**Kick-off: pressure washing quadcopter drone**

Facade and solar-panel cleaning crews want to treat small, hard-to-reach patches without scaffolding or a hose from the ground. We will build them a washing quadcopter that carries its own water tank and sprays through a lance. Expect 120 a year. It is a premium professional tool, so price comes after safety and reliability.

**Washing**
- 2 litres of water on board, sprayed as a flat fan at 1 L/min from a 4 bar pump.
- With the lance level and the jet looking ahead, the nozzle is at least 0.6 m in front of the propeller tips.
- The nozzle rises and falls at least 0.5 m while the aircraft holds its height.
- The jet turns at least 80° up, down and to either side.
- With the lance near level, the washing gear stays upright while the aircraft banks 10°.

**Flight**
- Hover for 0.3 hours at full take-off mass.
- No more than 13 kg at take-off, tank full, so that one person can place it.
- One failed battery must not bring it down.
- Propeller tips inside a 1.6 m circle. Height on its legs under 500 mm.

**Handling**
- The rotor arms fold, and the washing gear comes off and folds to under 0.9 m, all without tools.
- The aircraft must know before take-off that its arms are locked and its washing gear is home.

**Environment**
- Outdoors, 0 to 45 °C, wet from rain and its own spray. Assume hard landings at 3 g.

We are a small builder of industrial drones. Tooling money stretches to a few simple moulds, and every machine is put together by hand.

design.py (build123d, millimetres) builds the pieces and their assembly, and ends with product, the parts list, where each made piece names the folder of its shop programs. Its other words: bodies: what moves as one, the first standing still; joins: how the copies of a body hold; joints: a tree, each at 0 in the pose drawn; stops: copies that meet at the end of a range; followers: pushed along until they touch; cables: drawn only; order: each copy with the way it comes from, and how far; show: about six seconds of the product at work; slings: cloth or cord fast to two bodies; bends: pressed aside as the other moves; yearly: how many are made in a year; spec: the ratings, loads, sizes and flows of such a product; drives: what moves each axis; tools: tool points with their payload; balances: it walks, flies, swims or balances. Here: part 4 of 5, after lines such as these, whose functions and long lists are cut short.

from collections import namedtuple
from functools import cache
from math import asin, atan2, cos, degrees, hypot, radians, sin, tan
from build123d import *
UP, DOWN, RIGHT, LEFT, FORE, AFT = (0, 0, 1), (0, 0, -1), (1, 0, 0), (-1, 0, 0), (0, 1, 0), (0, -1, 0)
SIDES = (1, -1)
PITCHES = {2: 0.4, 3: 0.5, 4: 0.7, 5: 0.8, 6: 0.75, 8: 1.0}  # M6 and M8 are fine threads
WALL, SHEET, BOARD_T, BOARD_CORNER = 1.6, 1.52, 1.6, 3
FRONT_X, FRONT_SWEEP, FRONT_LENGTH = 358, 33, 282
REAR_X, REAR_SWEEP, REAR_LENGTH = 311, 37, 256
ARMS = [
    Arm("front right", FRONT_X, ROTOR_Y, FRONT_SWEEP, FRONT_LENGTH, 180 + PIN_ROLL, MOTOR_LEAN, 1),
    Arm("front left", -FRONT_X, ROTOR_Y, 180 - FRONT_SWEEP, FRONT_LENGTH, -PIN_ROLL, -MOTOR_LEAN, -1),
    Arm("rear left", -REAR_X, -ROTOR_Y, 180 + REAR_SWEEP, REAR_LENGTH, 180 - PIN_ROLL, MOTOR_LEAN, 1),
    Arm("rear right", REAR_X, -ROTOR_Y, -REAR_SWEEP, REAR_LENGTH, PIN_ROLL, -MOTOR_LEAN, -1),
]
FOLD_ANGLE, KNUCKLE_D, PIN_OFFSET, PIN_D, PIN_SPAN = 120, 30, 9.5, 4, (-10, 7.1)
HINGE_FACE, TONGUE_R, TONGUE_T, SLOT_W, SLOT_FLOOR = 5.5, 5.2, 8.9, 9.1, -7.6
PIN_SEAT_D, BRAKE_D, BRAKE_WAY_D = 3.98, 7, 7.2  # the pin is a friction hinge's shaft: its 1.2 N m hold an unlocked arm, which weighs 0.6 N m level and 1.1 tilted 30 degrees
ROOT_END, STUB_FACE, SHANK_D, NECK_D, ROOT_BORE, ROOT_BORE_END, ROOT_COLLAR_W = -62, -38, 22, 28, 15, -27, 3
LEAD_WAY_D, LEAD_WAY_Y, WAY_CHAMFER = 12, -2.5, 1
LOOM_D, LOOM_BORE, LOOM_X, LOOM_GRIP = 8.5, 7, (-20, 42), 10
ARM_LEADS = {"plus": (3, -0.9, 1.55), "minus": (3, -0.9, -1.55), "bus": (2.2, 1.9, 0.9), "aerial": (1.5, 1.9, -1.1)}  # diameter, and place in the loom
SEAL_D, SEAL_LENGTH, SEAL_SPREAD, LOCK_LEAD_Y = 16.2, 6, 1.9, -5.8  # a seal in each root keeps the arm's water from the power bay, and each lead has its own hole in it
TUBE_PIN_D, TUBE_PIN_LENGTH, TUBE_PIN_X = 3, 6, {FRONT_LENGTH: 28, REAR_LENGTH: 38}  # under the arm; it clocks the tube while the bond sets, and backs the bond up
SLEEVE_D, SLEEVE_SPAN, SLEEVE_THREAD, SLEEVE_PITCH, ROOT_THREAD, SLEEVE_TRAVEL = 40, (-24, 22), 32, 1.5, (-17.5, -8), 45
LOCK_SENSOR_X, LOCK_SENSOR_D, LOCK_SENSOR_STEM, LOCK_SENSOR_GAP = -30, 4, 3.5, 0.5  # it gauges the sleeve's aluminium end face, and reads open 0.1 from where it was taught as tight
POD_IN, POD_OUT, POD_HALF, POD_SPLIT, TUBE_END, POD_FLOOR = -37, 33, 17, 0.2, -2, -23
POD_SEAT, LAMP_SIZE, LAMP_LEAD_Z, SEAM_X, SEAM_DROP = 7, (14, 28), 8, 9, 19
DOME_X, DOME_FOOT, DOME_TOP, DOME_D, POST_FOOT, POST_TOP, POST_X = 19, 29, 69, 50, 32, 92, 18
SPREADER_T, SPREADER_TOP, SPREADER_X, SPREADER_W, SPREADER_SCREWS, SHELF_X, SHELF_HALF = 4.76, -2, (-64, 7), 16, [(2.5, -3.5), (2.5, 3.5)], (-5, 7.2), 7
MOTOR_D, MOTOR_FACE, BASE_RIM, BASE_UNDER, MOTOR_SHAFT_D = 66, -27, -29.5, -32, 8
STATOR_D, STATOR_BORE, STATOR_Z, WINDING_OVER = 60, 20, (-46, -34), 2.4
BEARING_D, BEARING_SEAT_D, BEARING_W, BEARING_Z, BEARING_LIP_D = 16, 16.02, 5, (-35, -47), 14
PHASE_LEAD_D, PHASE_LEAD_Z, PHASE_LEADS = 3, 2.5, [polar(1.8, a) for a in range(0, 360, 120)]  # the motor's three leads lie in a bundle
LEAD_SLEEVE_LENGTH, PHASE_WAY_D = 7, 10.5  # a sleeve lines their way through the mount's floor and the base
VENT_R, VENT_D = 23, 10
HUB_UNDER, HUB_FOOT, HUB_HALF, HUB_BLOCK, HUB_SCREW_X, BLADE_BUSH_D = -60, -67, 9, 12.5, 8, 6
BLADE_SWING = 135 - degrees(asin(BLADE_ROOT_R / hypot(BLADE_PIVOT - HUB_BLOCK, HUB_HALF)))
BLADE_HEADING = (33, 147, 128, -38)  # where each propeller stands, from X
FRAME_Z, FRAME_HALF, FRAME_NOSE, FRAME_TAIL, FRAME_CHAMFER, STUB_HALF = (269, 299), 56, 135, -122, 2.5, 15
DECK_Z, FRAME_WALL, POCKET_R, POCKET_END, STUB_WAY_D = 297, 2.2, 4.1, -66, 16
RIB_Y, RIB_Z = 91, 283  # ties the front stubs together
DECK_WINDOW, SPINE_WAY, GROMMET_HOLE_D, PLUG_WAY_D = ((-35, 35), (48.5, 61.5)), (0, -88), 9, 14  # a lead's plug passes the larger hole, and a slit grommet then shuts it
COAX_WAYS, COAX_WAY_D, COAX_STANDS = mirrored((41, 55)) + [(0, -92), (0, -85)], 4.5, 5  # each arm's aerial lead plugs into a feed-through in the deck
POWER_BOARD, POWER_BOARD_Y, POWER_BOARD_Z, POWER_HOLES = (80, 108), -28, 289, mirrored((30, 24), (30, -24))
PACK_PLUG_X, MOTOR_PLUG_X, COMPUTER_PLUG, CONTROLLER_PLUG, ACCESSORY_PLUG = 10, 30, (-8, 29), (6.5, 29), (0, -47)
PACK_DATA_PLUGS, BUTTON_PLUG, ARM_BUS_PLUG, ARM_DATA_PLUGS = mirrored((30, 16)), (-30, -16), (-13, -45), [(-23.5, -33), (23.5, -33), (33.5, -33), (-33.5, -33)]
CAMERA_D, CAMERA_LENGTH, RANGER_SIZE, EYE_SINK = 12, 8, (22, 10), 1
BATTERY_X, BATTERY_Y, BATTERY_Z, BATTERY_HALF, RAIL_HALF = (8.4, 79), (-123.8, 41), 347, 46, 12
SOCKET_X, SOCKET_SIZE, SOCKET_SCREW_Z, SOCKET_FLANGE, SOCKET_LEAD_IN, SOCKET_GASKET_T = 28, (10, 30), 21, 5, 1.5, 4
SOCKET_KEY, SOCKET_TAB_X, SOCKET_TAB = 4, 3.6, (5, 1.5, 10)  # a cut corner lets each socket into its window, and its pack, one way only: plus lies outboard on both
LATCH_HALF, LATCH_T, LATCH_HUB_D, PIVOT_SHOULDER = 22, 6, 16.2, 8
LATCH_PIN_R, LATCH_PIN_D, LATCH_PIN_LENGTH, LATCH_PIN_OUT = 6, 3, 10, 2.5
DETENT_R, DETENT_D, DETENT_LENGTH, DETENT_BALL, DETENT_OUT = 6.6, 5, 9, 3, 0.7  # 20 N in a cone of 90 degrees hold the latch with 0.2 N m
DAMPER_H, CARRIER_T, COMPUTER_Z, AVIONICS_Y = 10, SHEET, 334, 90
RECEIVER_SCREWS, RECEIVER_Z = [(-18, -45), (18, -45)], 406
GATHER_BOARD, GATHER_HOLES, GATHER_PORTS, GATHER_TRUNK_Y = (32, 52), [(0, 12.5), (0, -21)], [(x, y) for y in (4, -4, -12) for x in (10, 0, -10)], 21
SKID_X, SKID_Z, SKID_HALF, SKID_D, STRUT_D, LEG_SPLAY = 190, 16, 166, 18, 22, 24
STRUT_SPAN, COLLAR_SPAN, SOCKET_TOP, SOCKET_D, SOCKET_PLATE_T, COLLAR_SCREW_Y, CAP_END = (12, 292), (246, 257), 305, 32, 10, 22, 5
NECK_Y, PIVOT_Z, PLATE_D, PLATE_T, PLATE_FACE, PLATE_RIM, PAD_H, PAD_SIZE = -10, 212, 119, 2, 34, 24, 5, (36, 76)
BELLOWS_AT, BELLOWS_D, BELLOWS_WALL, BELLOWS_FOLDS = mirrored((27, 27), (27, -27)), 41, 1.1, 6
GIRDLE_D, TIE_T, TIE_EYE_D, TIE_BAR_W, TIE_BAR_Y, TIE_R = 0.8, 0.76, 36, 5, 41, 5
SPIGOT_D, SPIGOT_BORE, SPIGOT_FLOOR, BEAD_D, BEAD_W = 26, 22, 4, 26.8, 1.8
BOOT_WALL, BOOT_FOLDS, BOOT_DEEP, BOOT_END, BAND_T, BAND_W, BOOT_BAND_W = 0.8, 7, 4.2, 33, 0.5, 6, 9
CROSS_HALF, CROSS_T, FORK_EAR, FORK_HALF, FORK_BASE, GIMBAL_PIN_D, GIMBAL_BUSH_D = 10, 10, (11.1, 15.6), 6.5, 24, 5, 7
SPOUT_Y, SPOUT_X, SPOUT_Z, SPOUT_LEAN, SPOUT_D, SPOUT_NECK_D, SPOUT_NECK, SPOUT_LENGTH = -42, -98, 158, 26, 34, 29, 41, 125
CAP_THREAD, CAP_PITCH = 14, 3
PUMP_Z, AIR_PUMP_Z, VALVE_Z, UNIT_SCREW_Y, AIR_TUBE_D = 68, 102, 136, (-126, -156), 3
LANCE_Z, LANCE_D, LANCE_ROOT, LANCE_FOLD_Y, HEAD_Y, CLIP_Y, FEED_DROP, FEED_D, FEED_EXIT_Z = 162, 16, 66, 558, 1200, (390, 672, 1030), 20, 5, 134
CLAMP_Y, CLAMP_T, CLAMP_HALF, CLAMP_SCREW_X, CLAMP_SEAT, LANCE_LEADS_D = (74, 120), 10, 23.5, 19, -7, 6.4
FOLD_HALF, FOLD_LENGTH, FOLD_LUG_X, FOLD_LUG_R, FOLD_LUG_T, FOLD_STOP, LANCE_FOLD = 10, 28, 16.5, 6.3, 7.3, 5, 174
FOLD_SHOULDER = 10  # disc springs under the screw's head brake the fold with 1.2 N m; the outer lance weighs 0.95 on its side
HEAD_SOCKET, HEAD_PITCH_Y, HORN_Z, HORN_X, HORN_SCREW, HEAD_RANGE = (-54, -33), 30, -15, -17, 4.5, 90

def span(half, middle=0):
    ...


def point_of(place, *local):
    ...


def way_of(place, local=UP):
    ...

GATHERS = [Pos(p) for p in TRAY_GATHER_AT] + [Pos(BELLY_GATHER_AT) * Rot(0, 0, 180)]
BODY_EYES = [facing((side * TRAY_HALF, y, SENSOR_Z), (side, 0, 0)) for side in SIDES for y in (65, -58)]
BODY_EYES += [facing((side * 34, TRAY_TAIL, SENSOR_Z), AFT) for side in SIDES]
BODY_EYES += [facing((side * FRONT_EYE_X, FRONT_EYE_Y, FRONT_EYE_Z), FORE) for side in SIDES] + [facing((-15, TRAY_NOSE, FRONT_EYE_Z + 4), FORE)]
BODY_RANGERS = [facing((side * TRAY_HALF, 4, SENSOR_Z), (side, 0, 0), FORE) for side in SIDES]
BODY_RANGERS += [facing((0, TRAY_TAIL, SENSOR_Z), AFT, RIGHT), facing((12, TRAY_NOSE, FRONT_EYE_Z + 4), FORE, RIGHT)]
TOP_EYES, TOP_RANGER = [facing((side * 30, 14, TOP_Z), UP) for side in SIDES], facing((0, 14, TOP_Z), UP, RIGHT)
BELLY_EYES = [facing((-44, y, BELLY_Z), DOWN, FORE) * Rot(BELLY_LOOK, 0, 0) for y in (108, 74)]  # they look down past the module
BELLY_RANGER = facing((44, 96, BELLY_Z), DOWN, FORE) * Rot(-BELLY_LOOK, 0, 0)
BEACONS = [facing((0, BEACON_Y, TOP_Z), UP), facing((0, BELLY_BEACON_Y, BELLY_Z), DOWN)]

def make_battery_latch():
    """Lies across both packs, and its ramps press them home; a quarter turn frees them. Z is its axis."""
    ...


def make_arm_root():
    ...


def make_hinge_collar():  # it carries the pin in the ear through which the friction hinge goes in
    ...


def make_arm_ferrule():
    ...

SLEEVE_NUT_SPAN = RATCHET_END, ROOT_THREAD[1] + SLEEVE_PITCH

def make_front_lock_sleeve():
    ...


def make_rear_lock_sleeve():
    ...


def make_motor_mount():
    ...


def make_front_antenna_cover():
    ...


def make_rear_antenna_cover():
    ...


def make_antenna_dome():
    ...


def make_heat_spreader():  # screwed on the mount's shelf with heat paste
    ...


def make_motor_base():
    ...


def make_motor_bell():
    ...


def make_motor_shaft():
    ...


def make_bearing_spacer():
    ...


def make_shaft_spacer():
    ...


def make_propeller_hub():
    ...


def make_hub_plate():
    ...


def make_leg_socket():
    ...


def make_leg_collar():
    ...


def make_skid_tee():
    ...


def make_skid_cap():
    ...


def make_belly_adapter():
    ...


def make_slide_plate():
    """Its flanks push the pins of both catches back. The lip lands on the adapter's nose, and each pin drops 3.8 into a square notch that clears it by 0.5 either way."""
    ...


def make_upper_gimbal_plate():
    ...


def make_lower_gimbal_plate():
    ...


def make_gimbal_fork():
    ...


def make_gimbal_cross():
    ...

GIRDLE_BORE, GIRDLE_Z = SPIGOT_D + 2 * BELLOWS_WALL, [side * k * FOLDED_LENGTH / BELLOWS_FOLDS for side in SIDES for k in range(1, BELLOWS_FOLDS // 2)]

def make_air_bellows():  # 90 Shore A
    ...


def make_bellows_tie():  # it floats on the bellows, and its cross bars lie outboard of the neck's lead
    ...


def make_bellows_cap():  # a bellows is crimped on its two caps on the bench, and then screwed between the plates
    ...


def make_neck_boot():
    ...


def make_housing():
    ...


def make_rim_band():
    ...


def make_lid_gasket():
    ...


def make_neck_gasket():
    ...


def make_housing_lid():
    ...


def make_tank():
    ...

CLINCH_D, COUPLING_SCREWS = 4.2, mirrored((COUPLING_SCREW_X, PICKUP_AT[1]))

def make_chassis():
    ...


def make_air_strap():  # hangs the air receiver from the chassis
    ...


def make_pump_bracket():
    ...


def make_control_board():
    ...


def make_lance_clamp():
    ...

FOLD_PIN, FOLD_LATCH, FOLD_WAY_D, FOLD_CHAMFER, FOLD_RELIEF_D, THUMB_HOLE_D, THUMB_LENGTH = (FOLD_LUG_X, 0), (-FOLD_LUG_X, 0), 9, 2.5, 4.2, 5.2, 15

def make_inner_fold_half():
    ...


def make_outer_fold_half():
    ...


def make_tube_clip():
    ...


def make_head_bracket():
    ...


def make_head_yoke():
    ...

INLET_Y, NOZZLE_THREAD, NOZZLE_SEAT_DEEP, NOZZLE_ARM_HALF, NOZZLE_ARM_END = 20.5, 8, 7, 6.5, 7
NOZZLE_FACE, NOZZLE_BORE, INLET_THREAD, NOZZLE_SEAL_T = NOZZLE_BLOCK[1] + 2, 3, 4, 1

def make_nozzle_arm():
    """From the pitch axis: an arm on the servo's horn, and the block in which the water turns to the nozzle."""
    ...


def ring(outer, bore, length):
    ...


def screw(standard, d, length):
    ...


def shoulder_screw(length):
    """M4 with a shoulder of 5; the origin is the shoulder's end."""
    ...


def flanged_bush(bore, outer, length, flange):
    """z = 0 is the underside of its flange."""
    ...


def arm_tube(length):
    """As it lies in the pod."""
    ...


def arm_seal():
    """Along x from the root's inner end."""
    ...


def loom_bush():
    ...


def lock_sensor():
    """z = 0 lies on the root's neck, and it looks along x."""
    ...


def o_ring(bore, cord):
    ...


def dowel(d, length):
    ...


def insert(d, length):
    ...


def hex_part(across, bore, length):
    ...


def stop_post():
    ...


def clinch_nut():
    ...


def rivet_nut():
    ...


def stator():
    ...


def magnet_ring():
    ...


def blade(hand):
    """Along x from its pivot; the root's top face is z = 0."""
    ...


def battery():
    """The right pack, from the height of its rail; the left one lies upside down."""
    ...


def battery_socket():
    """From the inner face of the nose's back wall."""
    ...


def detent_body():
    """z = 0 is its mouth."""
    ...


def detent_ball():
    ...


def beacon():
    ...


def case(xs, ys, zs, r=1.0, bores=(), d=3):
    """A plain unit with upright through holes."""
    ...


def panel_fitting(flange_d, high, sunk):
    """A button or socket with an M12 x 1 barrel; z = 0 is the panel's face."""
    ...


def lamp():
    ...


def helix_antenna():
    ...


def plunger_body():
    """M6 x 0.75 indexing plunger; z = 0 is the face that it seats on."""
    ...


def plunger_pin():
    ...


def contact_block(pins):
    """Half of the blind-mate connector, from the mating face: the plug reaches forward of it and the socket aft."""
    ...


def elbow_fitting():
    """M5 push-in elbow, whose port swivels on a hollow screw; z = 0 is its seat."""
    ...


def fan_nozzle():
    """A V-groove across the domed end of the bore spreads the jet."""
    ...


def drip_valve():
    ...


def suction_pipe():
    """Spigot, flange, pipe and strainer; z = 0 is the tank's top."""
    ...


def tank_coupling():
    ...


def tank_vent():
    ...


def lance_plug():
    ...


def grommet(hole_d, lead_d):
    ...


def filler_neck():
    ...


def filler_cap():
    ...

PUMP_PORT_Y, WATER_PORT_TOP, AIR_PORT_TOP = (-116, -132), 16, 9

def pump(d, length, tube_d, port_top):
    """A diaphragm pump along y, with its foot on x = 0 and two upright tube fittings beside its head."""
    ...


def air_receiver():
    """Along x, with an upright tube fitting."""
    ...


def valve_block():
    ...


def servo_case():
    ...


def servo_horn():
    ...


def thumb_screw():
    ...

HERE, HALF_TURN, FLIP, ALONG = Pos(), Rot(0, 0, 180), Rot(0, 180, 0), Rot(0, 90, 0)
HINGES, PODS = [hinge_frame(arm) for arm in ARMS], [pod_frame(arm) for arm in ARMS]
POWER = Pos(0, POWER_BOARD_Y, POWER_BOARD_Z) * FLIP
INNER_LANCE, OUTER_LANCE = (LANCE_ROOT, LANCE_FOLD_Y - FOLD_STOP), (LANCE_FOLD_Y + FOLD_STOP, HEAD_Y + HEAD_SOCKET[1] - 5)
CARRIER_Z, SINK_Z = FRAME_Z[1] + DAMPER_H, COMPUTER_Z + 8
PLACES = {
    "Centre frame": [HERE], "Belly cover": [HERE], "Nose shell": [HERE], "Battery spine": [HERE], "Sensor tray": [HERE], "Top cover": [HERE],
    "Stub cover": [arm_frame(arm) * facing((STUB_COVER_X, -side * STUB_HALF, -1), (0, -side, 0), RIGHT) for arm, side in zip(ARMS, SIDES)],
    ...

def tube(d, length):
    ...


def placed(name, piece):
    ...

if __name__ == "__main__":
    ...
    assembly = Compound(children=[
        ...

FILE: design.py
        *placed("Beacon", beacon()),  # Beacon
        *placed("Power button", panel_fitting(14, 1.5, 0.2)),  # Power button
        *placed("Service socket", panel_fitting(18, 3, 6)),  # Service socket
        *placed("Panel nut", hex_part(15, 12, 2.5)),  # Panel nut
        *placed("Battery", battery()),  # Battery
        *placed("Battery socket", battery_socket()),  # Battery socket
        *placed("Socket screw", screw("ISO7380", 3, 6)),  # Socket screw
        *placed("Battery latch", make_battery_latch()),  # Battery latch
        *placed("Latch screw", shoulder_screw(PIVOT_SHOULDER)),  # Latch screw
        *placed("Latch pin", dowel(LATCH_PIN_D, LATCH_PIN_LENGTH)),  # Latch pin
        *placed("Detent body", detent_body()),  # Detent body
        *placed("Detent ball", detent_ball()),  # Detent ball
        *placed("Insert M4", insert(4, 8)),  # Insert M4
        *placed("Arm root", make_arm_root()),  # Arm root
        *placed("Arm ferrule", make_arm_ferrule()),  # Arm ferrule
        *placed("Root screw", screw("ISO7380", 4, 8)),  # Root screw
        *placed("Lock sensor", lock_sensor()),  # Lock sensor
        *placed("Arm seal", arm_seal()),  # Arm seal
        *placed("Hinge loom", ring(LOOM_D, LOOM_BORE, LOOM_X[1] - LOOM_X[0])),  # Hinge loom
        *placed("Loom grip", ring(LEAD_WAY_D + 0.2, LOOM_D - 0.2, LOOM_GRIP)),  # Loom grip
        *placed("Loom bush", loom_bush()),  # Loom bush
        *placed("Hinge pin", dowel(PIN_D, PIN_SPAN[1] - PIN_SPAN[0])),  # Hinge pin
        *placed("Hinge brake", ring(BRAKE_D, PIN_D - 0.03, TONGUE_T)),  # Hinge brake
        *placed("Hinge collar", make_hinge_collar()),  # Hinge collar
        *placed("Tube pin", dowel(TUBE_PIN_D, TUBE_PIN_LENGTH)),  # Tube pin
        *placed("Front arm tube", arm_tube(FRONT_LENGTH)),  # Front arm tube
        *placed("Rear arm tube", arm_tube(REAR_LENGTH)),  # Rear arm tube
        *placed("Front lock sleeve", make_front_lock_sleeve()),  # Front lock sleeve
        *placed("Rear lock sleeve", make_rear_lock_sleeve()),  # Rear lock sleeve
        *placed("Motor mount", make_motor_mount()),  # Motor mount
        *placed("Front antenna cover", make_front_antenna_cover()),  # Front antenna cover
        *placed("Rear antenna cover", make_rear_antenna_cover()),  # Rear antenna cover
        *placed("Arm lamp", lamp()),  # Arm lamp
        *placed("Link antenna", case((POST_X - 4, POST_X - 3), span(7), (26, 86), 0.2)),  # Link antenna
        *placed("Satellite antenna", helix_antenna()),  # Satellite antenna
        *placed("Antenna dome", make_antenna_dome()),  # Antenna dome
        *placed("Pod screw", screw("ISO4762", 3, 12)),  # Pod screw
        *placed("Heat spreader", make_heat_spreader()),  # Heat spreader
        *placed("Motor controller", case((-62, -6), span(SPREADER_W / 2), (0, 8), 1)),  # Motor controller
        *placed("Spreader screw", screw("ISO7380", 3, 10)),  # Spreader screw
        *placed("Motor base", make_motor_base()),  # Motor base
        *placed("Motor stator", stator()),  # Motor stator
        *placed("Motor screw, thread lock", screw("ISO4762", 3, 8)),  # Motor screw, thread lock
        *placed("Bearing outer ring", ring(BEARING_D, 11, BEARING_W)),  # Bearing outer ring
        *placed("Bearing inner ring", ring(10.6, MOTOR_SHAFT_D, BEARING_W)),  # Bearing inner ring
        *placed("Bearing spacer", make_bearing_spacer()),  # Bearing spacer
        *placed("Shaft spacer", make_shaft_spacer()),  # Shaft spacer
        *placed("Lead sleeve", ring(VENT_D + 0.2, 8, LEAD_SLEEVE_LENGTH)),  # Lead sleeve
        *placed("Magnet ring", magnet_ring()),  # Magnet ring
        *placed("Motor bell", make_motor_bell()),  # Motor bell
        *placed("Motor shaft", make_motor_shaft()),  # Motor shaft
        *placed("Propeller hub", make_propeller_hub()),  # Propeller hub
        *placed("Shaft washer", ring(9, 3.2, 0.8)),  # Shaft washer
        *placed("Shaft screw, thread lock", screw("ISO7380", 3, 6)),  # Shaft screw, thread lock
        *placed("Hub plate", make_hub_plate()),  # Hub plate
        *placed("Hub screw, thread lock", screw("ISO4762", 3, 20)),  # Hub screw, thread lock
        *placed("Blade screw, thread lock", screw("ISO4762", 3, 14)),  # Blade screw, thread lock
        *placed("Blade bush", ring(BLADE_BUSH_D, 3.2, HUB_UNDER - HUB_FOOT)),  # Blade bush
        *placed("Blade wave washer", ring(12, 6.4, 0.5)),  # Blade wave washer
        *placed("Anticlockwise blade", blade(1)),  # Anticlockwise blade
        *placed("Clockwise blade", blade(-1)),  # Clockwise blade
        *placed("Leg socket", make_leg_socket()),  # Leg socket
        *placed("Leg socket screw", screw("ISO7380", 4, 20)),  # Leg socket screw
        *placed("Leg collar", make_leg_collar()),  # Leg collar
        *placed("Collar screw", screw("ISO4762", 4, 12)),  # Collar screw
        *placed("Leg strut", tube(STRUT_D, STRUT_SPAN[1] - STRUT_SPAN[0])),  # Leg strut
        *placed("Skid tee", make_skid_tee()),  # Skid tee
        *placed("Skid tube", tube(SKID_D, 2 * (SKID_HALF - CAP_END))),  # Skid tube
        *placed("Skid cap", make_skid_cap()),  # Skid cap
        *placed("Belly adapter", make_belly_adapter()),  # Belly adapter
        *placed("Adapter screw", screw("ISO4762", 3, 20)),  # Adapter screw
        *placed("Catch body", plunger_body()),  # Catch body
        *placed("Catch pin", plunger_pin()),  # Catch pin
        *placed("Accessory socket", contact_block(False)),  # Accessory socket
        *placed("Accessory socket screw", screw("ISO4762", 2, 8)),  # Accessory socket screw
        *placed("Module plug", contact_block(True)),  # Module plug
        *placed("Plug screw", screw("ISO4762", 2, 6)),  # Plug screw
        *placed("Slide plate", make_slide_plate()),  # Slide plate
        *placed("Slide screw", screw("ISO7380", 3, 10)),  # Slide screw
        *placed("Upper gimbal plate", make_upper_gimbal_plate()),  # Upper gimbal plate
        *placed("Lower gimbal plate", make_lower_gimbal_plate()),  # Lower gimbal plate
        *placed("Gimbal cross", make_gimbal_cross()),  # Gimbal cross
        *placed("Neck boot", make_neck_boot()),  # Neck boot
        *placed("Gimbal fork", make_gimbal_fork()),  # Gimbal fork
        *placed("Upper fork screw", screw("ISO7380", 4, 16)),  # Upper fork screw
        *placed("Lower fork screw", screw("ISO7380", 4, 12)),  # Lower fork screw
        *placed("Gimbal bush", flanged_bush(GIMBAL_PIN_D, GIMBAL_BUSH_D, 5, 1)),  # Gimbal bush
        *placed("Gimbal pin", shoulder_screw(6)),  # Gimbal pin
        *placed("Stop post", stop_post()),  # Stop post

        *placed("Air bellows", make_air_bellows()),  # Air bellows
        *placed("Bellows girdle", o_ring(GIRDLE_BORE, GIRDLE_D)),  # Bellows girdle
        *placed("Bellows tie", make_bellows_tie()),  # Bellows tie
        *placed("Bellows cap", make_bellows_cap()),  # Bellows cap
        *placed("Cap screw, thread sealant", screw("ISO7380", 5, 6)),  # Cap screw, thread sealant
        *placed("Bellows clamp", ring(SPIGOT_D + 2 * BELLOWS_WALL + 2 * BAND_T, SPIGOT_D + 2 * BELLOWS_WALL - 0.4, BAND_W)),  # Bellows clamp
        *placed("Boot clamp", ring(PLATE_D + 2 * BOOT_WALL + 2 * BAND_T, PLATE_D + 2 * BOOT_WALL - 0.4, BOOT_BAND_W)),  # Boot clamp
        *placed("Air elbow", elbow_fitting()),  # Air elbow
        *placed("Neck screw", screw("ISO7380", 3, 10)),  # Neck screw
        *placed("Chassis", make_chassis()),  # Chassis
        *placed("Pump bracket", make_pump_bracket()),  # Pump bracket
        *placed("Housing", make_housing()),  # Housing
        *placed("Rim band", make_rim_band()),  # Rim band
        *placed("Housing lid", make_housing_lid()),  # Housing lid
        *placed("Tank", make_tank()),  # Tank
        *placed("Clinch nut", clinch_nut()),  # Clinch nut
        *placed("Bracket screw, thread lock", screw("ISO7380", 3, 6)),  # Bracket screw, thread lock
        *placed("Water pump", pump(32, 72, FEED_D, WATER_PORT_TOP)),  # Water pump
        *placed("Air pump", pump(24, 72, AIR_TUBE_D, AIR_PORT_TOP)),  # Air pump
        *placed("Valve block", valve_block()),  # Valve block
        *placed("Air receiver", air_receiver()),  # Air receiver
        *placed("Air strap", make_air_strap()),  # Air strap
        *placed("Strap screw", screw("TAPPING", 2.9, 9.5)),  # Strap screw
        *placed("Unit screw", screw("ISO7380", 3, 6)),  # Unit screw
        *placed("Board standoff", ring(CLINCH_D, 3, 8)),  # Board standoff
        *placed("Control board", make_control_board()),  # Control board
        *placed("Control board screw", screw("ISO7380", 3, 6)),  # Control board screw
        *placed("Lid gasket", make_lid_gasket()),  # Lid gasket
        *placed("Neck gasket", make_neck_gasket()),  # Neck gasket
        *placed("Lid screw", screw("ISO7380", 3, 8)),  # Lid screw
        *placed("Tank rivet nut", rivet_nut()),  # Tank rivet nut
        *placed("Tank screw", screw("ISO7380", 4, 35)),  # Tank screw
        *placed("Suction pipe", suction_pipe()),  # Suction pipe
        *placed("Tank vent", tank_vent()),  # Tank vent
        *placed("Tank coupling", tank_coupling()),  # Tank coupling
        *placed("Coupling O-ring", o_ring(5, 1.5)),  # Coupling O-ring
        *placed("Coupling screw", screw("ISO7380", 3, 6)),  # Coupling screw
        *placed("Grommet", grommet(GROMMET_HOLE_D, FEED_D)),  # Grommet
        *placed("Slit grommet", grommet(PLUG_WAY_D, 3.3)),  # Slit grommet
        *placed("Filler neck", filler_neck()),  # Filler neck
        *placed("Filler cap", filler_cap()),  # Filler cap
        *placed("Lance clamp", make_lance_clamp()),  # Lance clamp
        *placed("Clamp screw", screw("ISO7380", 3, 20)),  # Clamp screw
        *placed("Inner lance tube", tube(LANCE_D, INNER_LANCE[1] - INNER_LANCE[0])),  # Inner lance tube
        *placed("Outer lance tube", tube(LANCE_D, OUTER_LANCE[1] - OUTER_LANCE[0])),  # Outer lance tube
        *placed("Inner fold half", make_inner_fold_half()),  # Inner fold half
        *placed("Outer fold half", make_outer_fold_half()),  # Outer fold half
        *placed("Lance plug", lance_plug()),  # Lance plug
        *placed("Fold bush", ring(FOLD_WAY_D + 0.2, LANCE_LEADS_D + 0.2, FOLD_STOP)),  # Fold bush
        *placed("Fold thumb screw", thumb_screw()),  # Fold thumb screw
        *placed("Fold screw", shoulder_screw(FOLD_SHOULDER)),  # Fold screw
        *placed("Fold disc springs", ring(10, 5.2, FOLD_SHOULDER - FOLD_LUG_T)),  # Fold disc springs
        *placed("Tube clip", make_tube_clip()),  # Tube clip
        *placed("Head bracket", make_head_bracket()),  # Head bracket
        *placed("Head yoke", make_head_yoke()),  # Head yoke
        *placed("Nozzle arm", make_nozzle_arm()),  # Nozzle arm
        *placed("Servo case", servo_case()),  # Servo case
        *placed("Servo horn", servo_horn()),  # Servo horn
        *placed("Servo screw", screw("TAPPING", 2.2, 6.5)),  # Servo screw
        *placed("Yoke screw", screw("ISO4762", 2, 5)),  # Yoke screw
        *placed("Nozzle arm screw", screw("ISO4762", 2, 6)),  # Nozzle arm screw
        *placed("Nozzle seal", ring(11.5, NOZZLE_THREAD + 0.1, NOZZLE_SEAL_T)),  # Nozzle seal
        *placed("Nozzle", fan_nozzle()),  # Nozzle
        *placed("Anti-drip valve", drip_valve()),  # Anti-drip valve
    ])


# The product

AL_6061, AL_7075, EPDM = "aluminium 6061-T6", "aluminium 7075-T6", "rubber EPDM"
BODY, BLACK, HOUSING_GREY, BLADE_GREY, CARBON = "#222224 plastic", "#161617 plastic", "#4a4a4c plastic", "#38383a plastic", "#18181a plastic"
FRAME_GREY, SLEEVE_BLACK, GLASS, RUBBER, STEEL = "#2c2c2e anodised aluminium", "#161617 anodised aluminium", "#08080a plastic", "black rubber", "blackened steel"
MOTOR = "frameless brushless outrunner motor 6012, 150 rpm/V, 48 V 1200 W"
SERVO = "sealed micro servo 5 V 0.45 N m, metal gears 250:1, potentiometer"
CATCH_UNIT = "spring indexing plunger M6 x 0.75, pin 3, stroke 5"
DETENT_UNIT = "smooth spring ball plunger 5 x 9, ball 3, stroke 0.9, 20 N, stainless"
BRAKE_UNIT = "torque hinge 1.2 N m: a knurled barrel 7 x 9 with spring clips that are tight on its knurled shaft 4, stainless"


def female(d, start, end, pitch=None):
    return {"male": False, "d": d, "pitch": pitch or PITCHES[d], "from": start, "to": end}


def male(d, start, end, pitch=None):
    return {**female(d, start, end, pitch), "male": True}


def made(name, material, finish, *threads):
    return {"folder": name.lower().replace(" ", "_"), "material": material, "finish": finish, **({"threads": threads} if threads else {})}


def bought(what, finish, grams=None, *threads):
    """All blackened steel parts are stainless."""
    return {"bought": what, "finish": finish, **({"material": "stainless steel 304"} if finish == STEEL else {}), **({"grams": grams} if grams else {}), **({"threads": threads} if threads else {})}


SLEEVE_NUT = female(SLEEVE_THREAD, *[(0, 0, z) for z in SLEEVE_NUT_SPAN], SLEEVE_PITCH)
UNIT_THREADS = [female(3, (0, y, 0), (6, y, 0)) for y in UNIT_SCREW_Y]

# Screws into metal have a nylon locking patch, unless they are named with thread lock.
PIECES = {
    "Centre frame": made("Centre frame", AL_6061, FRAME_GREY),
    "Stub cover": made("Stub cover", "PA12", BODY),
    "Belly cover": made("Belly cover", "PA12", BODY),
    "Nose shell": made("Nose shell", "PA12", BODY),
    "Battery spine": made("Battery spine", "PA12", BODY),
    "Sensor tray": made("Sensor tray", "PA12", BODY),
    "Tray screw": bought("TAPPING 2.9x9.5", STEEL),
    "Top cover": made("Top cover", "PA12", BODY),
    "Cover gasket": made("Cover gasket", "foam", RUBBER),
    "Deck gasket": made("Deck gasket", "foam", RUBBER),
    "Brow gasket": made("Brow gasket", "foam", RUBBER),
    "Belly gasket": made("Belly gasket", "foam", RUBBER),
    "Duct gasket": made("Duct gasket", "foam", RUBBER),
    "Socket gasket": made("Socket gasket", "foam", RUBBER),
    "Shell screw": bought("TAPPING 2.9x9.5", STEEL),
    "Cover screw": bought("TAPPING 2.9x9.5", STEEL),
    "Belly screw": bought("ISO7380 M3x10", STEEL),
    "Power board": made("Power board", "FR4", "green plastic"),
    "Power board screw": bought("ISO7380 M3x6", STEEL),
    "Damper": bought("silicone vibration mount 8 x 10, M3 inserts at both ends", "#3c6fb4 plastic", 1, female(3, (0, 0, 0), (0, 0, 4.5)), female(3, (0, 0, DAMPER_H), (0, 0, 5.5))),
    "Computer post": bought("aluminium hexagon spacer M3 x 35", "aluminium", 2, female(3, (0, 0, 0), (0, 0, 8)), female(3, (0, 0, 35), (0, 0, 27))),
    "Deck screw": bought("ISO7380 M3x6", STEEL),
    "Inertial carrier": made("Inertial carrier", "stainless steel 304", "stainless steel"),
    "Carrier screw": bought("ISO7380 M3x6", STEEL),
    "Flight controller": bought("flight controller 5 V 3 W with two inertial sensors and two barometers", "#d05a1e plastic", 40),
    "Vision computer": bought("vision and radio computer module 24 V 20 W with sealed heat-spreading lid", "green plastic", 70),
    "Computer screw": bought("ISO7380 M3x6", STEEL),
    "Heat sink": made("Heat sink", "aluminium 6063-T6", "aluminium"),
    "Sink screw": bought("ISO7380 M3x12", STEEL),
    "Fan": bought("fan 40 x 15, 24 V 2 W, 6 L/s free, 190 Pa shut, IP68", BLACK, 28),
    "Fan screw": bought("ISO7380 M3x20", STEEL),
    "Satellite receiver": bought("two-antenna RTK satellite receiver 5 V 1 W", "green plastic", 16),
    "Receiver screw": bought("TAPPING 2.2x6.5", STEEL),
    "Sensor board": made("Sensor board", "FR4", "green plastic"),
    "Sensor board screw": bought("TAPPING 2.9x6.5", STEEL),
    "Aerial coupling": bought("MMCX coaxial feed-through, sealed, with a knurled press-in body 4.5", "brass", 1),
    "Camera": bought("camera module 12 mm with sealed lens, 5 V 0.3 W", GLASS, 2),
    "Range sensor": bought("infrared laser range sensor module, 5 V 0.2 W, 3 m and more", GLASS, 2),
    "Beacon": bought("LED beacon 14 mm, 5 V 1 W", "#d8d6b8 plastic", 3),
    "Power button": bought("push button 12 mm IP67, 24 V 2 A", "stainless steel", 6, male(12, (0, 0, 0), (0, 0, -14), 1)),
    "Service socket": bought("M12 panel socket IP67 with pressure vent", "stainless steel", 9, male(12, (0, 0, 0), (0, 0, -14), 1)),
    "Panel nut": bought("panel nut M12 x 1", "stainless steel", 1.5, female(12, (0, 0, 0), (0, 0, 2.5), 1)),
    "Battery": bought("smart lithium battery pack 12S 44.76 V 5.88 Ah 263 Wh, 40 A lasting and 60 A for 10 s, with protection, fuse, thermistor, CAN, and a two-way output switch with pre-charge that takes 15 A back for 2 s", "#2b2b2d plastic", 1350),
    "Battery socket": bought("sealed, keyed blade battery connector 60 V 60 A with four signal contacts that float 1 mm", BLACK, 14, *[female(3, (0, 0, z), (0, SOCKET_FLANGE, z)) for z in span(SOCKET_SCREW_Z)]),
    "Socket screw": bought("ISO7380 M3x6", STEEL),
    "Battery latch": made("Battery latch", "PA12", BODY),
    "Latch screw": bought("precision shoulder screw 5 x 8, M4 x 6, stainless, thread lock", STEEL, 3, male(4, (0, 0, 0), (0, 0, -6))),
    "Latch pin": bought("ISO2338 3x10", "stainless steel"),
    "Detent body": bought(DETENT_UNIT, "stainless steel", 0.9),
    "Detent ball": bought(DETENT_UNIT, "stainless steel", 0.1),
    "Insert M4": bought("INSERT M4x8", "brass"),
    "Arm root": made("Arm root", AL_7075, FRAME_GREY, male(SLEEVE_THREAD, *[(x, 0, 0) for x in ROOT_THREAD[::-1]], SLEEVE_PITCH)),
    "Arm ferrule": made("Arm ferrule", AL_7075, FRAME_GREY),
    "Root screw": bought("ISO7380 M4x8", STEEL),
    "Lock sensor": bought("side-looking inductive distance sensor of the eddy-current kind, calibrated on aluminium, 5 V, 0 to 1.5 mm, repeats to 0.02, IP68", GLASS, 0.6),
    "Arm seal": bought("slit multi-hole cable seal for a 15 mm bore, rubber EPDM", RUBBER, 1.1),
    "Hinge loom": {**bought("polyurethane cable sleeving 8.5 x 7 x 62", RUBBER, 1.4), "material": "TPU", "flexible": True},
    "Loom grip": bought("cable sleeve 12 x 8.5 x 10, rubber EPDM", RUBBER, 0.7),
    "Loom bush": bought("cable bush 12 x 9 x 6.5 with rounded mouths, acetal", "white plastic", 0.4),
    "Hinge pin": bought(BRAKE_UNIT, "stainless steel", 1.7),
    "Hinge brake": bought(BRAKE_UNIT, "stainless steel", 1.8),
    "Hinge collar": made("Hinge collar", AL_7075, "aluminium"),
    "Tube pin": bought("ISO2338 3x6", STEEL),
    "Front arm tube": bought("high-modulus carbon fibre tube 25 x 22 x 262, 220 GPa along it, roll-wrapped with a glass ply inside and out, cut and drilled", CARBON, 47),
    "Rear arm tube": bought("high-modulus carbon fibre tube 25 x 22 x 236, 220 GPa along it, roll-wrapped with a glass ply inside and out, cut and drilled", CARBON, 42),
    "Front lock sleeve": made("Front lock sleeve", AL_6061, SLEEVE_BLACK, SLEEVE_NUT),
    "Rear lock sleeve": made("Rear lock sleeve", AL_6061, SLEEVE_BLACK, SLEEVE_NUT),
    "Motor mount": made("Motor mount", AL_6061, FRAME_GREY),
    "Front antenna cover": made("Front antenna cover", "PA12", BODY),
    "Rear antenna cover": made("Rear antenna cover", "PA12", BODY),
    "Arm lamp": bought("LED position lamp 14 x 28, 5 V 0.5 W", GLASS, 1.5),
    "Link antenna": bought("2.4 and 5.8 GHz strip antenna", "green plastic", 2),
    "Satellite antenna": bought("helix satellite antenna, 5 V 0.2 W", "copper", 14),
    "Antenna dome": made("Antenna dome", "PA12", "#3a3a3c plastic"),
    "Pod screw": bought("ISO4762 M3x12", STEEL),
    "Heat spreader": made("Heat spreader", AL_6061, "aluminium"),
    "Motor controller": bought("potted sensorless brushless motor controller for 12S, 80 V 40 A, that stops braking above 53 V, with CAN and a 5 V lamp output", "#20304a plastic", 20),
    "Spreader screw": bought("ISO7380 M3x10", STEEL),
    "Motor base": made("Motor base", AL_6061, FRAME_GREY),
    "Motor stator": bought(MOTOR, "copper", 133),
    "Motor screw, thread lock": bought("ISO4762 M3x8", STEEL),
    "Bearing outer ring": bought("BEARING 688-2RS", "stainless steel"),
    "Bearing inner ring": bought("BEARING 688-2RS", "stainless steel"),
    "Bearing spacer": made("Bearing spacer", AL_6061, "aluminium"),
    "Shaft spacer": made("Shaft spacer", AL_7075, "aluminium"),
    "Lead sleeve": bought("silicone rubber sleeve 10 x 8 x 7", RUBBER, 0.3),
    "Magnet ring": bought(MOTOR, "#2a2a2c paint", 55),
    "Motor bell": made("Motor bell", AL_6061, FRAME_GREY),
    "Motor shaft": made("Motor shaft", "stainless steel 303", "stainless steel"),
    "Propeller hub": made("Propeller hub", AL_7075, FRAME_GREY),
    "Shaft washer": bought("washer ISO 7093 M3, stainless", "stainless steel", 0.4),
    "Shaft screw, thread lock": bought("ISO7380 M3x6", STEEL),
    "Hub plate": made("Hub plate", AL_6061, FRAME_GREY),
    "Hub screw, thread lock": bought("ISO4762 M3x20", "stainless steel"),
    "Blade screw, thread lock": bought("ISO4762 M3x14", "stainless steel"),
    "Blade bush": bought("stainless spacer 6 x 3.2 x 7", "stainless steel", 1),
    "Blade wave washer": bought("DIN137 M6", STEEL),
    "Anticlockwise blade": bought("folding propeller blade 21 x 10 inch CCW, carbon-filled nylon", BLADE_GREY, 26),
    "Clockwise blade": bought("folding propeller blade 21 x 10 inch CW, carbon-filled nylon", BLADE_GREY, 26),
    "Leg socket": made("Leg socket", "PA12", BODY),
    "Leg socket screw": bought("ISO7380 M4x20", STEEL),
    "Leg collar": made("Leg collar", "PA12", BODY),
    "Collar screw": bought("ISO4762 M4x12", STEEL),
    "Leg strut": bought("carbon fibre tube 22 x 20 x 280, roll-wrapped", CARBON, 29),
    "Skid tee": made("Skid tee", "PA12", BODY),
    "Skid tube": bought("carbon fibre tube 18 x 16 x 322, roll-wrapped", CARBON, 27),
    "Skid cap": made("Skid cap", EPDM, RUBBER),
    "Belly adapter": made("Belly adapter", AL_6061, FRAME_GREY),
    "Adapter screw": bought("ISO4762 M3x20", STEEL),
    "Catch body": bought(CATCH_UNIT, "stainless steel", 4, male(6, (0, 0, 0), (0, 0, -7))),
    "Catch pin": bought(CATCH_UNIT, "stainless steel", 4),
    "Accessory socket": bought("blind-mate socket 24 V 5 A with CAN and a last-mate contact, sealed", BLACK, 5),
    "Accessory socket screw": bought("ISO4762 M2x8", STEEL),
    "Module plug": bought("blind-mate plug 24 V 5 A with CAN and a last-mate contact, sealed", BLACK, 5),
    "Plug screw": bought("ISO4762 M2x6", STEEL),
    "Slide plate": made("Slide plate", AL_6061, FRAME_GREY),
    "Slide screw": bought("ISO7380 M3x10", STEEL),
    "Upper gimbal plate": made("Upper gimbal plate", AL_6061, FRAME_GREY),
    "Lower gimbal plate": made("Lower gimbal plate", AL_6061, FRAME_GREY),
    "Gimbal cross": made("Gimbal cross", AL_7075, "aluminium"),
    "Neck boot": made("Neck boot", EPDM, RUBBER),
    "Gimbal fork": made("Gimbal fork", AL_6061, "aluminium"),
    "Upper fork screw": bought("ISO7380 M4x16", STEEL),
    "Lower fork screw": bought("ISO7380 M4x12", STEEL),
    "Gimbal bush": bought("flanged plain bush 5 x 7 x 5, acetal", "white plastic", 0.2),
    "Gimbal pin": bought("precision shoulder screw 5 x 6, M4 x 6, stainless, thread lock", "stainless steel", 3, male(4, (0, 0, 0), (0, 0, -6))),
    "Stop post": bought("round stainless post 5 x 18 with M3 stud and hexagon socket, thread lock", "stainless steel", 2.9, male(3, (0, 0, 0), (0, 0, -5))),
    "Air bellows": made("Air bellows", "TPU", RUBBER),
    "Bellows cap": made("Bellows cap", AL_6061, "aluminium"),
    "Cap screw, thread sealant": bought("ISO7380 M5x6", STEEL),
    "Bellows clamp": bought("stepless hose clamp 28 x 6, stainless", "stainless steel", 2.4),
    "Boot clamp": bought("stepless band clamp 121 x 9, blackened stainless", STEEL, 13),
    "Air elbow": bought("push-in swivel elbow M5, long, with thread sealant, for tube 3 x 2, 10 bar", "brass", 5, male(5, (0, 0, 0), (0, 0, -PLATE_T - SPIGOT_FLOOR))),
    "Neck screw": bought("ISO7380 M3x10", STEEL),
    "Chassis": made("Chassis", "aluminium 5052-H32", "aluminium"),
    "Pump bracket": made("Pump bracket", "aluminium 5052-H32", "aluminium"),
    "Housing": made("Housing", "PC-ABS", HOUSING_GREY),
    "Rim band": made("Rim band", "PA12", "#f7941d plastic"),
    "Housing lid": made("Housing lid", "PA12", HOUSING_GREY),
    "Tank": made("Tank", "HDPE", "#d4d4d4 plastic"),
    "Clinch nut": bought("CLINCH M3", "stainless steel"),
    "Bracket screw, thread lock": bought("ISO7380 M3x6", STEEL),
    "Water pump": bought("diaphragm water pump 24 V 20 W, 4 bar, 1 L/min, with 5 bar bypass and union-nut fittings for tube 5 x 3", "#e8e8e8 plastic", 150, *UNIT_THREADS),
    "Air pump": bought("diaphragm air pump 24 V 12 W, 3.5 bar, 3 L/min, with push-in fittings for tube 3 x 2", "#9aa0a6 plastic", 100, *UNIT_THREADS),
    "Valve block": bought("manifold of eight normally closed solenoid valves 24 V 0.5 W with five pressure sensors, a 3.5 bar relief valve and push-in fittings for tube 3 x 2", "#30507a plastic", 70, *UNIT_THREADS),
    "Air receiver": bought("drawn aluminium air receiver 0.27 L, 10 bar, with a push-in fitting for tube 3 x 2", "aluminium", 62),
    "Air strap": made("Air strap", "PA12", BODY),
    "Strap screw": bought("TAPPING 2.9x9.5", STEEL),
    "Unit screw": bought("ISO7380 M3x6", STEEL),
    "Board standoff": bought("STANDOFF M3x8", "stainless steel"),
    "Control board": made("Control board", "FR4", "green plastic"),
    "Control board screw": bought("ISO7380 M3x6", STEEL),
    "Lid gasket": made("Lid gasket", "foam", RUBBER),
    "Neck gasket": made("Neck gasket", "foam", RUBBER),
    "Lid screw": bought("ISO7380 M3x8", STEEL),
    "Tank rivet nut": bought("closed-end sealing rivet nut M4", "stainless steel", 1.5, female(4, (0, 0, 1), (0, 0, -10))),
    "Tank screw": bought("ISO7380 M4x35", STEEL),
    "Suction pipe": bought("spin-weld tank spigot 7.4 with O-ring groove, dip tube 6 x 4 and strainer, HDPE", "white plastic", 7),
    "Tank vent": bought("spin-weld membrane vent 12 mm, HDPE", "white plastic", 1),
    "Tank coupling": bought("flanged socket elbow for a 7.4 spigot, with push-in fitting for tube 5 x 3, acetal", "white plastic", 5),
    "Coupling O-ring": {**bought("ORING 5x1.5", RUBBER), "material": EPDM},
    "Coupling screw": bought("ISO7380 M3x6", STEEL),
    "Grommet": bought("cable bush 9 x 5, rubber EPDM", RUBBER, 0.3),
    "Slit grommet": bought("slit cable bush 14 x 3.5, rubber EPDM", RUBBER, 0.6),
    "Filler neck": bought("spin-weld filler neck 29 mm, HDPE", "#d4d4d4 plastic", 8, male(SPOUT_NECK_D, (0, 0, 0), (0, 0, -CAP_THREAD), CAP_PITCH)),
    "Filler cap": bought("screw cap 29 mm with sealing liner, PP", BLACK, 4, female(SPOUT_NECK_D, (0, 0, -CAP_THREAD), (0, 0, 0), CAP_PITCH)),
    "Lance clamp": made("Lance clamp", AL_6061, "aluminium"),
    "Clamp screw": bought("ISO7380 M3x20", STEEL),
    "Inner lance tube": bought("carbon fibre tube 16 x 14 x 487, roll-wrapped", CARBON, 35),
    "Outer lance tube": bought("carbon fibre tube 16 x 14 x 599, roll-wrapped", CARBON, 43),
    "Inner fold half": made("Inner fold half", AL_6061, FRAME_GREY),
    "Outer fold half": made("Outer fold half", AL_6061, FRAME_GREY),
    "Lance plug": bought("cable plug for a 14 mm bore, rubber EPDM", RUBBER, 1),
    "Fold bush": bought("cable sleeve 9 x 6.6 x 5, rubber EPDM", RUBBER, 0.2),
    "Fold thumb screw": bought("knurled thumb screw M5 x 15, stainless stud with nylon patch", BLACK, 4, male(5, (0, 0, 0), (0, 0, -THUMB_LENGTH))),
    "Fold screw": bought("precision shoulder screw 5 x 10, M4 x 6, stainless, thread lock", STEEL, 3, male(4, (0, 0, 0), (0, 0, -6))),
    "Fold disc springs": bought("disc spring pack DIN 2093 A10, two nested pairs on a washer, stainless, free 3.0, 540 N at 2.7", "stainless steel", 1.2),
    "Tube clip": made("Tube clip", "PA12", BODY),
    "Head bracket": made("Head bracket", "PA12", BODY),
    "Head yoke": made("Head yoke", "PA12", BODY),
    "Nozzle arm": made("Nozzle arm", AL_6061, FRAME_GREY),
    "Servo case": bought(SERVO, BLACK, 16),
    "Servo horn": bought(SERVO, "aluminium", 2, *[female(2, (x, 0, 0), (x, 0, -3.4)) for x in span(HORN_SCREW)]),
    "Servo screw": bought("TAPPING 2.2x6.5", STEEL),
    "Yoke screw": bought("ISO4762 M2x5", STEEL),
    "Nozzle arm screw": bought("ISO4762 M2x6", "stainless steel"),
    "Nozzle seal": bought("sealing washer 8 x 11.5 x 1, nylon", "white plastic", 0.1),
    "Nozzle": bought("flat-fan spray nozzle 25 degrees, 1 L/min at 3 bar, M8 x 1, stainless", "stainless steel", 7, male(NOZZLE_THREAD, (0, 0, -NOZZLE_SEAT_DEEP), (0, 0, -1.6))),
    "Anti-drip valve": bought("anti-drip check valve M5 with sealing ring, union-nut fitting for tube 5 x 3, opens at 0.5 bar", "stainless steel", 5, male(5, (0, 0, 0), (0, 0, -3))),
    "Bellows girdle": {**bought("aramid thread 0.3, 100 N, five turns, knotted and sealed with polyurethane", "#c8b040 cloth", 0.05), "material": "aramid thread", "flexible": True},
    "Bellows tie": made("Bellows tie", "aluminium 5052-H32", "aluminium"),
}


def named(name, *numbers):
    return [f"{name}-{k}" for k in numbers or range(1, len(PLACES[name]) + 1)]


def share(name, k, of=4):
    """The copies of a piece that belong to arm or leg k."""
    count = len(PLACES[name]) // of
    return named(name, *range(k * count + 1, (k + 1) * count + 1))


def one(name, k):
    return f"{name}-{k + 1}"


def every(*names):
    return [copy for name in names for copy in named(name)]


def place_of(copy):
    name, _, number = copy.rpartition("-")
    return PLACES[name][int(number) - 1]


def put(copies, way=None, travel=40):
    """Steps that bring copies in from `way`, or each along its own z."""
    steps = {}
    for copy in [copies] if isinstance(copies, str) else copies:
        steps.setdefault(tuple(round(v, 6) for v in way or way_of(place_of(copy))), []).append(copy)
    return [{"put": some, "from": direction, "travel": travel} for direction, some in steps.items()]


def group(name, first, steps, way, travel, **more):
    return [{"group": name, "steps": [{"put": [first]}, *steps]}, {"put": ["@" + name], "from": way, "travel": travel, **more}]


def joined(copies, others, how):
    others = [others] * len(copies) if isinstance(others, str) else others
    return [[a, b, how] for a, b in zip(copies, others)]


def joint(name, kind, on, moves, place, axis, **more):
    return {"name": name, "type": kind, "on": on, "moves": moves, "at": tuple(place.position), "axis": way_of(place, axis), **more}


def cable(d, finish, *corners):
    """A lead through corners (body, point), each rounded to a little over three diameters."""
    points = [Vector(p) for _, p in corners]
    runs = [b - a for a, b in zip(points, points[1:])]
    wanted = [0, *(3.4 * d * tan(radians(a.get_angle(b)) / 2) for a, b in zip(runs, runs[1:])), 0]
    room = [min(1, 0.96 * run.length / max(a + b, 1e-6)) for run, a, b in zip(runs, wanted, wanted[1:])]
    through = [[corners[0][0], tuple(points[0]), tuple(runs[0].normalized())]]
    for k in range(1, len(points) - 1):
        back, a, b = wanted[k] * min(room[k - 1], room[k]), runs[k - 1].normalized(), runs[k].normalized()
        through += [[corners[k][0], tuple(points[k] - a * back), tuple(a)], [corners[k][0], tuple(points[k] + b * back), tuple(b)]] if back > 0.3 else [[corners[k][0], tuple(points[k]), tuple(a)]]
    return {"d": d, "finish": finish, "through": through + [[corners[-1][0], tuple(points[-1]), tuple(runs[-1].normalized())]]}


def twin(d, *corners):
    """A red and a black core side by side."""
    return [cable(d, finish, *[(body, Vector(p) + Vector(1, 1, 1) * side * 0.36 * d) for body, p in corners]) for finish, side in zip((RED, LEAD), SIDES)]


def on(body, *points, frame=HERE):
    return [(body, point_of(frame, *p)) for p in points]


def flat_cable(*corners):
    """Its two outermost cores, of 5 V and of ground."""
    return [cable(0.5, FLAT, *on("frame", *corners, frame=Pos(x, 0, 0))) for x in span(7)]


def power_plug(at, below=0):
    return point_of(POWER, *at, BOARD_T + below)


def port_of(board, k):
    """The last two corners of a lead that comes down into a socket of a sensor board."""
    return [point_of(GATHERS[board], *GATHER_PORTS[k], z) for z in (10, BOARD_T)]


RED, LEAD, SIGNAL, FLAT, COAX, AIR, WATER = "#b3201c rubber", "black rubber", "#8a8a8a rubber", "white plastic", "#b08850 plastic", "#5a8fd0 plastic", "#3a3a3a rubber"
THUMB_OFF = (THUMB_LENGTH + 1) / PITCHES[5] * 360
BOARD_UNDER, POWER_EDGE = POWER_BOARD_Z - BOARD_T, span(POWER_BOARD[1] / 2, POWER_BOARD_Y)
COMPUTER_TOP, CONTROLLER_Z = COMPUTER_Z + BOARD_T, CARRIER_Z + CARRIER_T + 8
bodies, joins, joints, stops, drives, followers, bends, cables, arm_steps, propeller_steps = {"frame": ["Centre frame-1"]}, [], [], [], [], [], [], [], [], []

for k, arm in enumerate(ARMS):
    end, n, side = "Front" if arm.y > 0 else "Rear", k % 2, 1 if arm.x > 0 else -1
    hinge, pod, out, up, down = HINGES[k], PODS[k], way_of(HINGES[k], RIGHT), way_of(PODS[k]), way_of(PODS[k], DOWN)
    limb, rotor, lock, fold = (f"{arm.name} {word}" for word in ("arm", "rotor", "sleeve", "fold"))
    root, ferrule, mount, base, bell, shaft, hub = (one(name, k) for name in ("Arm root", "Arm ferrule", "Motor mount", "Motor base", "Motor bell", "Motor shaft", "Propeller hub"))
    pipe, sleeve, hood = (one(f"{end} {name}", n) for name in ("arm tube", "lock sleeve", "antenna cover"))
    aerials = [one("Link antenna", n)] if arm.y > 0 else [one("Satellite antenna", n), one("Antenna dome", n)]
    blades = share("Anticlockwise blade" if arm.hand > 0 else "Clockwise blade", k // 2, 2)
    outers, inners = share("Bearing outer ring", k), share("Bearing inner ring", k)
    pin, brake, collar, loom = (one(f"Hinge {word}", k) for word in ("pin", "brake", "collar", "loom"))
    seal, grip, bush, sensor = (one(name, k) for name in ("Arm seal", "Loom grip", "Loom bush", "Lock sensor"))
    click, plunger, ball = f"{arm.name} detent", one("Detent body", k + 1), one("Detent ball", k + 1)

    bodies[limb] = [pipe, hood, *aerials] + [c for name in (
        "Arm ferrule", "Hinge brake", "Loom bush", "Tube pin", "Motor mount", "Arm lamp", "Pod screw", "Heat spreader", "Motor controller", "Spreader screw", "Motor base", "Motor stator", "Motor screw, thread lock",
        "Lead sleeve", "Bearing outer ring", "Bearing spacer") for c in share(name, k)]
    bodies[lock], bodies[click] = [sleeve], [ball]
    bodies[rotor] = [c for name in (
        "Motor bell", "Magnet ring", "Motor shaft", "Bearing inner ring", "Shaft spacer", "Shaft washer", "Shaft screw, thread lock", "Propeller hub", "Hub plate", "Hub screw, thread lock", "Blade screw, thread lock", "Blade bush", "Blade wave washer") for c in share(name, k)]
    reach = arm.length + POD_IN - SLEEVE_SPAN[1]
    stowed = {f"{arm.name} blade {j + 1}": side * way * int(BLADE_SWING) for j, way in enumerate(SIDES) if arm.y > 0}
    joints += [  # to fold an arm, its blades are first turned along it
        joint(fold, "hinge", "frame", limb, hinge * Pos(0, PIN_OFFSET, 0), UP, range=[0, FOLD_ANGLE], after={f"{lock}.slide": SLEEVE_TRAVEL, rotor: arm.hand * ((arm.heading - BLADE_HEADING[k]) % 180), **stowed}, holds_by=[brake, pin]),
        joint(lock, "turn-slide", limb, lock, hinge, RIGHT, range=[0, reach], holds_by=[sleeve, root]),  # seven turns take it off the root's thread; it is then free on the tube
        joint(click, "slide", "frame", click, place_of(ball), DOWN, range=[0, DETENT_OUT]),
        joint(rotor, "hinge", limb, rotor, pod * Pos(0, 0, STATOR_Z[0]), (0, 0, arm.hand))]
    followers += [{"joint": click, "between": [ball, sleeve], "toward": -1}]
    bends += [[loom, copy] for copy in (bush, ferrule, pipe, sleeve)]  # the folding arm takes the loom's free end along inside it
    stops += [{"joint": fold, "at": angle, "between": [ferrule, root]} for angle in (0, FOLD_ANGLE)]
    stops += [{"joint": f"{lock}.slide", "at": place, "between": [sleeve, stop]} for place, stop in ((0, ferrule), (reach, mount))]
    drives += [{"joint": rotor, "by": [one("Motor stator", k), one("Magnet ring", k)], "rated": 1.3, "peak": 2.2, "speed": 5200 * 6}]
    for j, (copy, washer) in enumerate(zip(blades, share("Blade wave washer", k))):
        name = f"{arm.name} blade {j + 1}"
        bodies[name] = [copy]
        joints += [joint(name, "hinge", rotor, name, place_of(copy), UP, range=span(round(BLADE_SWING, 1)), holds_by=[washer, copy])]
        stops += [{"joint": name, "at": angle, "between": [copy, hub]} for angle in span(round(BLADE_SWING, 1))]
    joins += joined([root, sensor, ferrule, one("Motor stator", k), one("Magnet ring", k), one("Motor controller", k)], ["Centre frame-1", root, pipe, base, bell, one("Heat spreader", k)], "glue")
    joins += joined([one("Arm lamp", k), *aerials], hood, "glue") + joined(outers, base, "glue") + joined([collar, plunger], root, "glue")
    joins += joined([seal, grip, loom, bush], [root, root, grip, ferrule], "press")
    joins += joined([pin, brake, one("Tube pin", k), shaft, one("Lead sleeve", k)], [root, ferrule, ferrule, bell, base], "press")
    # The pod's two halves clamp the tube as well as shutting it in by the peg
    joins += joined(inners, shaft, "press")  # a push fit, clamped by the shaft's screw

    motor = put([outers[0], inners[0]], down) + put([one("Bearing spacer", k), one("Shaft spacer", k)], down) + put([outers[1], inners[1]], down)
    motor += put(one("Lead sleeve", k), down) + put(one("Motor stator", k), down)
    motor += group(rotor, bell, put(shaft, down) + put(one("Magnet ring", k), up), down, 40) + put(one("Shaft washer", k)) + put(one("Shaft screw, thread lock", k))
    tip = group(f"{arm.name} motor", base, motor, down, 30) + put(share("Motor screw, thread lock", k))
    tip += put(one("Heat spreader", k)) + put(share("Spreader screw", k)) + put(one("Motor controller", k))
    inside = put([plunger, ball], travel=12) + put(sensor, travel=12) + group(f"{arm.name} loom", loom, put(grip, way_of(hinge, LEFT), 12), out, 30) + put(seal, way_of(hinge, LEFT), 12)
    arm_steps += group(f"{arm.name} root", root, inside, out, 40) + put(one("Root screw", k)) + group(f"{arm.name} ferrule", ferrule, put(bush, way_of(hinge, LEFT), 20), out, 50)
    arm_steps += put([pin, brake]) + put(collar) + put(pipe, out) + put(one("Tube pin", k)) + put(sleeve, out, 330) + group(f"{arm.name} pod", mount, tip, out, 80)
    arm_steps += group(f"{arm.name} hood", hood, put(one("Arm lamp", k), out, 10) + [s for c in aerials for s in put(c, down if arm.y > 0 else up, 95)], up, 30) + put(share("Pod screw", k))
    propeller_steps += put(hub, down) + put(blades, down) + put(share("Blade bush", k), down) + put(share("Blade wave washer", k), down) + put(one("Hub plate", k), down)
    propeller_steps += put(share("Hub screw, thread lock", k)) + put(share("Blade screw, thread lock", k))

    def through_arm(lead):
        _, y, z = ARM_LEADS[lead]
        sealed, loomed = (SEAL_SPREAD * y, SEAL_SPREAD * z), (LEAD_WAY_Y + y, z)
        return on("frame", (POCKET_END - 10, *sealed), (-50, *sealed), (-30, *loomed), (-10, *loomed), frame=hinge) + on(limb, (16, *loomed), (60, *loomed), frame=hinge)

    def under_rib(x):
        return [(side * x, RIB_Y - 3, RIB_Z - 4.5)] * (arm.y > 0)

    ahead = 1 if arm.y > 0 else -1
    edge, data, way = POWER_EDGE[arm.y > 0], ARM_DATA_PLUGS[k], COAX_WAYS[k]
    for finish, lead, pole in ((RED, "plus", 1), (LEAD, "minus", -1)):
        x = side * MOTOR_PLUG_X - ahead * pole * 2.5
        start = [(x, edge - ahead * 12, BOARD_UNDER - 2), (x, edge + ahead * 6, BOARD_UNDER - 2), *under_rib(abs(x) + 11)]
        cables += [cable(3, finish, *on("frame", *start), *through_arm(lead), *on(limb, (-90, 3.4 * pole, 2), (-62, 3.4 * pole, 2), frame=pod))]
    start = [power_plug(data), power_plug(data, 13), *[(side * 36, 20, 274.4)] * (arm.y > 0), *under_rib(35)]
    cables += [cable(2.2, SIGNAL, *on("frame", *start), *through_arm("bus"), *on(limb, (-90, 0, 3.5), (-62, 0, 3.5), frame=pod))]
    start = port_of(2, (8, 6, 0, 2)[k])[::-1] + [(side * 19, 40, 274), (side * 19, -84, 274)] * (arm.y < 0)
    cables += [cable(1, SIGNAL, *on("frame", *start), *on("frame", (POCKET_END - 10, LOCK_LEAD_Y, 0), (LOCK_SENSOR_X, LOCK_LEAD_Y, 0), (LOCK_SENSOR_X, LOCK_SENSOR_STEM - NECK_D / 2, 0), frame=hinge))]
    if arm.y > 0:
        source, aerial = [(side * 37, 62, COMPUTER_TOP - 0.8), (side * 38, way[1], COMPUTER_TOP - 0.8)], [(POST_X - 3, 0, 7.5), (POST_X - 3, 0, 26)]
    else:
        source, aerial = [(side, RECEIVER_SCREWS[0][1] - 17, RECEIVER_Z + 0.8), (side, SPINE_WAY[1], RECEIVER_Z + 0.8), (side, SPINE_WAY[1], 380)], [(DOME_X - 2, 0, 7.5), (DOME_X - 2, 0, DOME_FOOT)]
    cables += [cable(1.5, COAX, *on("frame", *source, (*way, 314), (*way, FRAME_Z[1] + COAX_STANDS)))]
    cables += [cable(1.5, COAX, *on("frame", (*way, DECK_Z - COAX_STANDS), (*way, RIB_Z - 4.5), *under_rib(48)), *through_arm("aerial"), *on(limb, (-90, 0, 7.5), *aerial, frame=pod))]
    cables += [cable(PHASE_LEAD_D, "#e0c030 rubber", *on(limb, (-6, y, PHASE_LEAD_Z + u), (VENT_R + u, y, PHASE_LEAD_Z + u), (VENT_R + u, y, STATOR_Z[1] + WINDING_OVER), frame=pod)) for u, y in PHASE_LEADS]
    cables += [cable(1, SIGNAL, *on(limb, (-6, 5, 4), (8, 5, 4), (20, 0, LAMP_LEAD_Z), (POD_OUT - 3.5, 0, LAMP_LEAD_Z), frame=pod))]

# Rails. 44.8 V, 36 A in the hover with a full tank and 120 A peak: two packs, sockets, power board, four 40 A controllers (on a CAN bus of their own, which the power board shares out), three leads to each motor; each controller feeds its arm's lamp.
# At the peak each pack's leads (4 mm2) carry 60 A, each arm's (2 mm2) 30 A, and each motor's (2 mm2) 36 A.
# A pack's contacts are dead until its own switch pre-charges the bus. The switch conducts both ways, so the packs take the rotors' braking, 10 A for a tenth of a second, with a rise of 0.5 V;
# it shuts the way in only while the other pack is over 0.5 V fuller, and that one then takes it. The controllers stop braking at 53 V and bear 80; the fused suppressors open at 57, and take only switching spikes.
# The power button is wired through the power board to that switch in both packs: held, it cuts the drives with no software between. The remote's stick command stops the motors too.
# Three 5 A converters on the power board, so that no fault of one load takes down another:
# 5 V for flight controller and receiver alone; 24 V for the vision computer, on which the fan hangs and, at 5 V through the three sensor boards, cameras, range sensors, beacons and lock sensors;
# 24 V, fused at 3 A, through the blind-mate plug for the control board, which switches both pumps and eight valves.
# 5 V 3 A from the control board: both servos and the head's range sensor.
# Computer and flight controller are plugged while they stand open on the deck. The other ends of their leads, and all later ones, are plugged in the open tray or the open power bay.
# The plug's last-mate contact tells the flight controller that the module is home.
for side, socket in zip(SIDES, PLACES["Battery socket"]):
    for finish, pole in ((RED, 1), (LEAD, -1)):
        x, y, _ = point_of(socket, pole * SOCKET_TAB_X, SOCKET_FLANGE + 2.1, 0)
        plug, z = side * PACK_PLUG_X - pole * 3.6, BOARD_UNDER - 2.5
        cables += [cable(4, finish, *on("frame", (x, y, BATTERY_Z - SOCKET_TAB[2] / 2), (x, y, 320), (x, 55 + 2.2 * pole, z - 2.2 * pole), (plug, 35, z), (plug, POWER_EDGE[1] - 14, z)))]
    data, (x, back, z) = PACK_DATA_PLUGS[side > 0], point_of(socket, 0, SOCKET_FLANGE, 11)
    cables += [cable(2, SIGNAL, *on("frame", (x, back, z), (x, 60, z), (side * 31, 60.3, 300), (side * 31, 60.3, 273), power_plug(data, 14), power_plug(data)))]
GATHERED = [  # for each sensor board: which unit goes into which socket
    {0: BODY_EYES[0], 1: BODY_EYES[6], 2: BODY_RANGERS[3], 3: TOP_EYES[0], 4: BODY_RANGERS[0], 5: TOP_RANGER, 6: BODY_EYES[1], 7: BODY_EYES[4], 8: BODY_RANGERS[2]},
    {0: BODY_EYES[8], 1: BODY_EYES[7], 2: BODY_EYES[2], 3: BODY_RANGERS[1], 5: TOP_EYES[1], 6: BEACONS[0], 7: BODY_EYES[5], 8: BODY_EYES[3]},
    {3: BELLY_EYES[1], 7: BELLY_EYES[0], 5: BELLY_RANGER, 1: BEACONS[1]}]
for board, units in enumerate(GATHERED):
    for k, unit in units.items():
        back, turn, (over, end) = point_of(unit, 0, 0, -EYE_SINK - CAMERA_LENGTH), point_of(unit, 0, 0, -15.5), port_of(board, k)
        lane = [(over[0], 60, over[2])] * (turn[1] > 100 and board < 2) + [(over[0], -70, over[2])] * (turn[1] < -100)
        cables += [cable(1, LEAD, *on("frame", back, turn, *lane, over, end))]
TRUNK_ENDS = [point_of(board, 0, GATHER_TRUNK_Y + 4, BOARD_T + 0.5) for board in GATHERS]
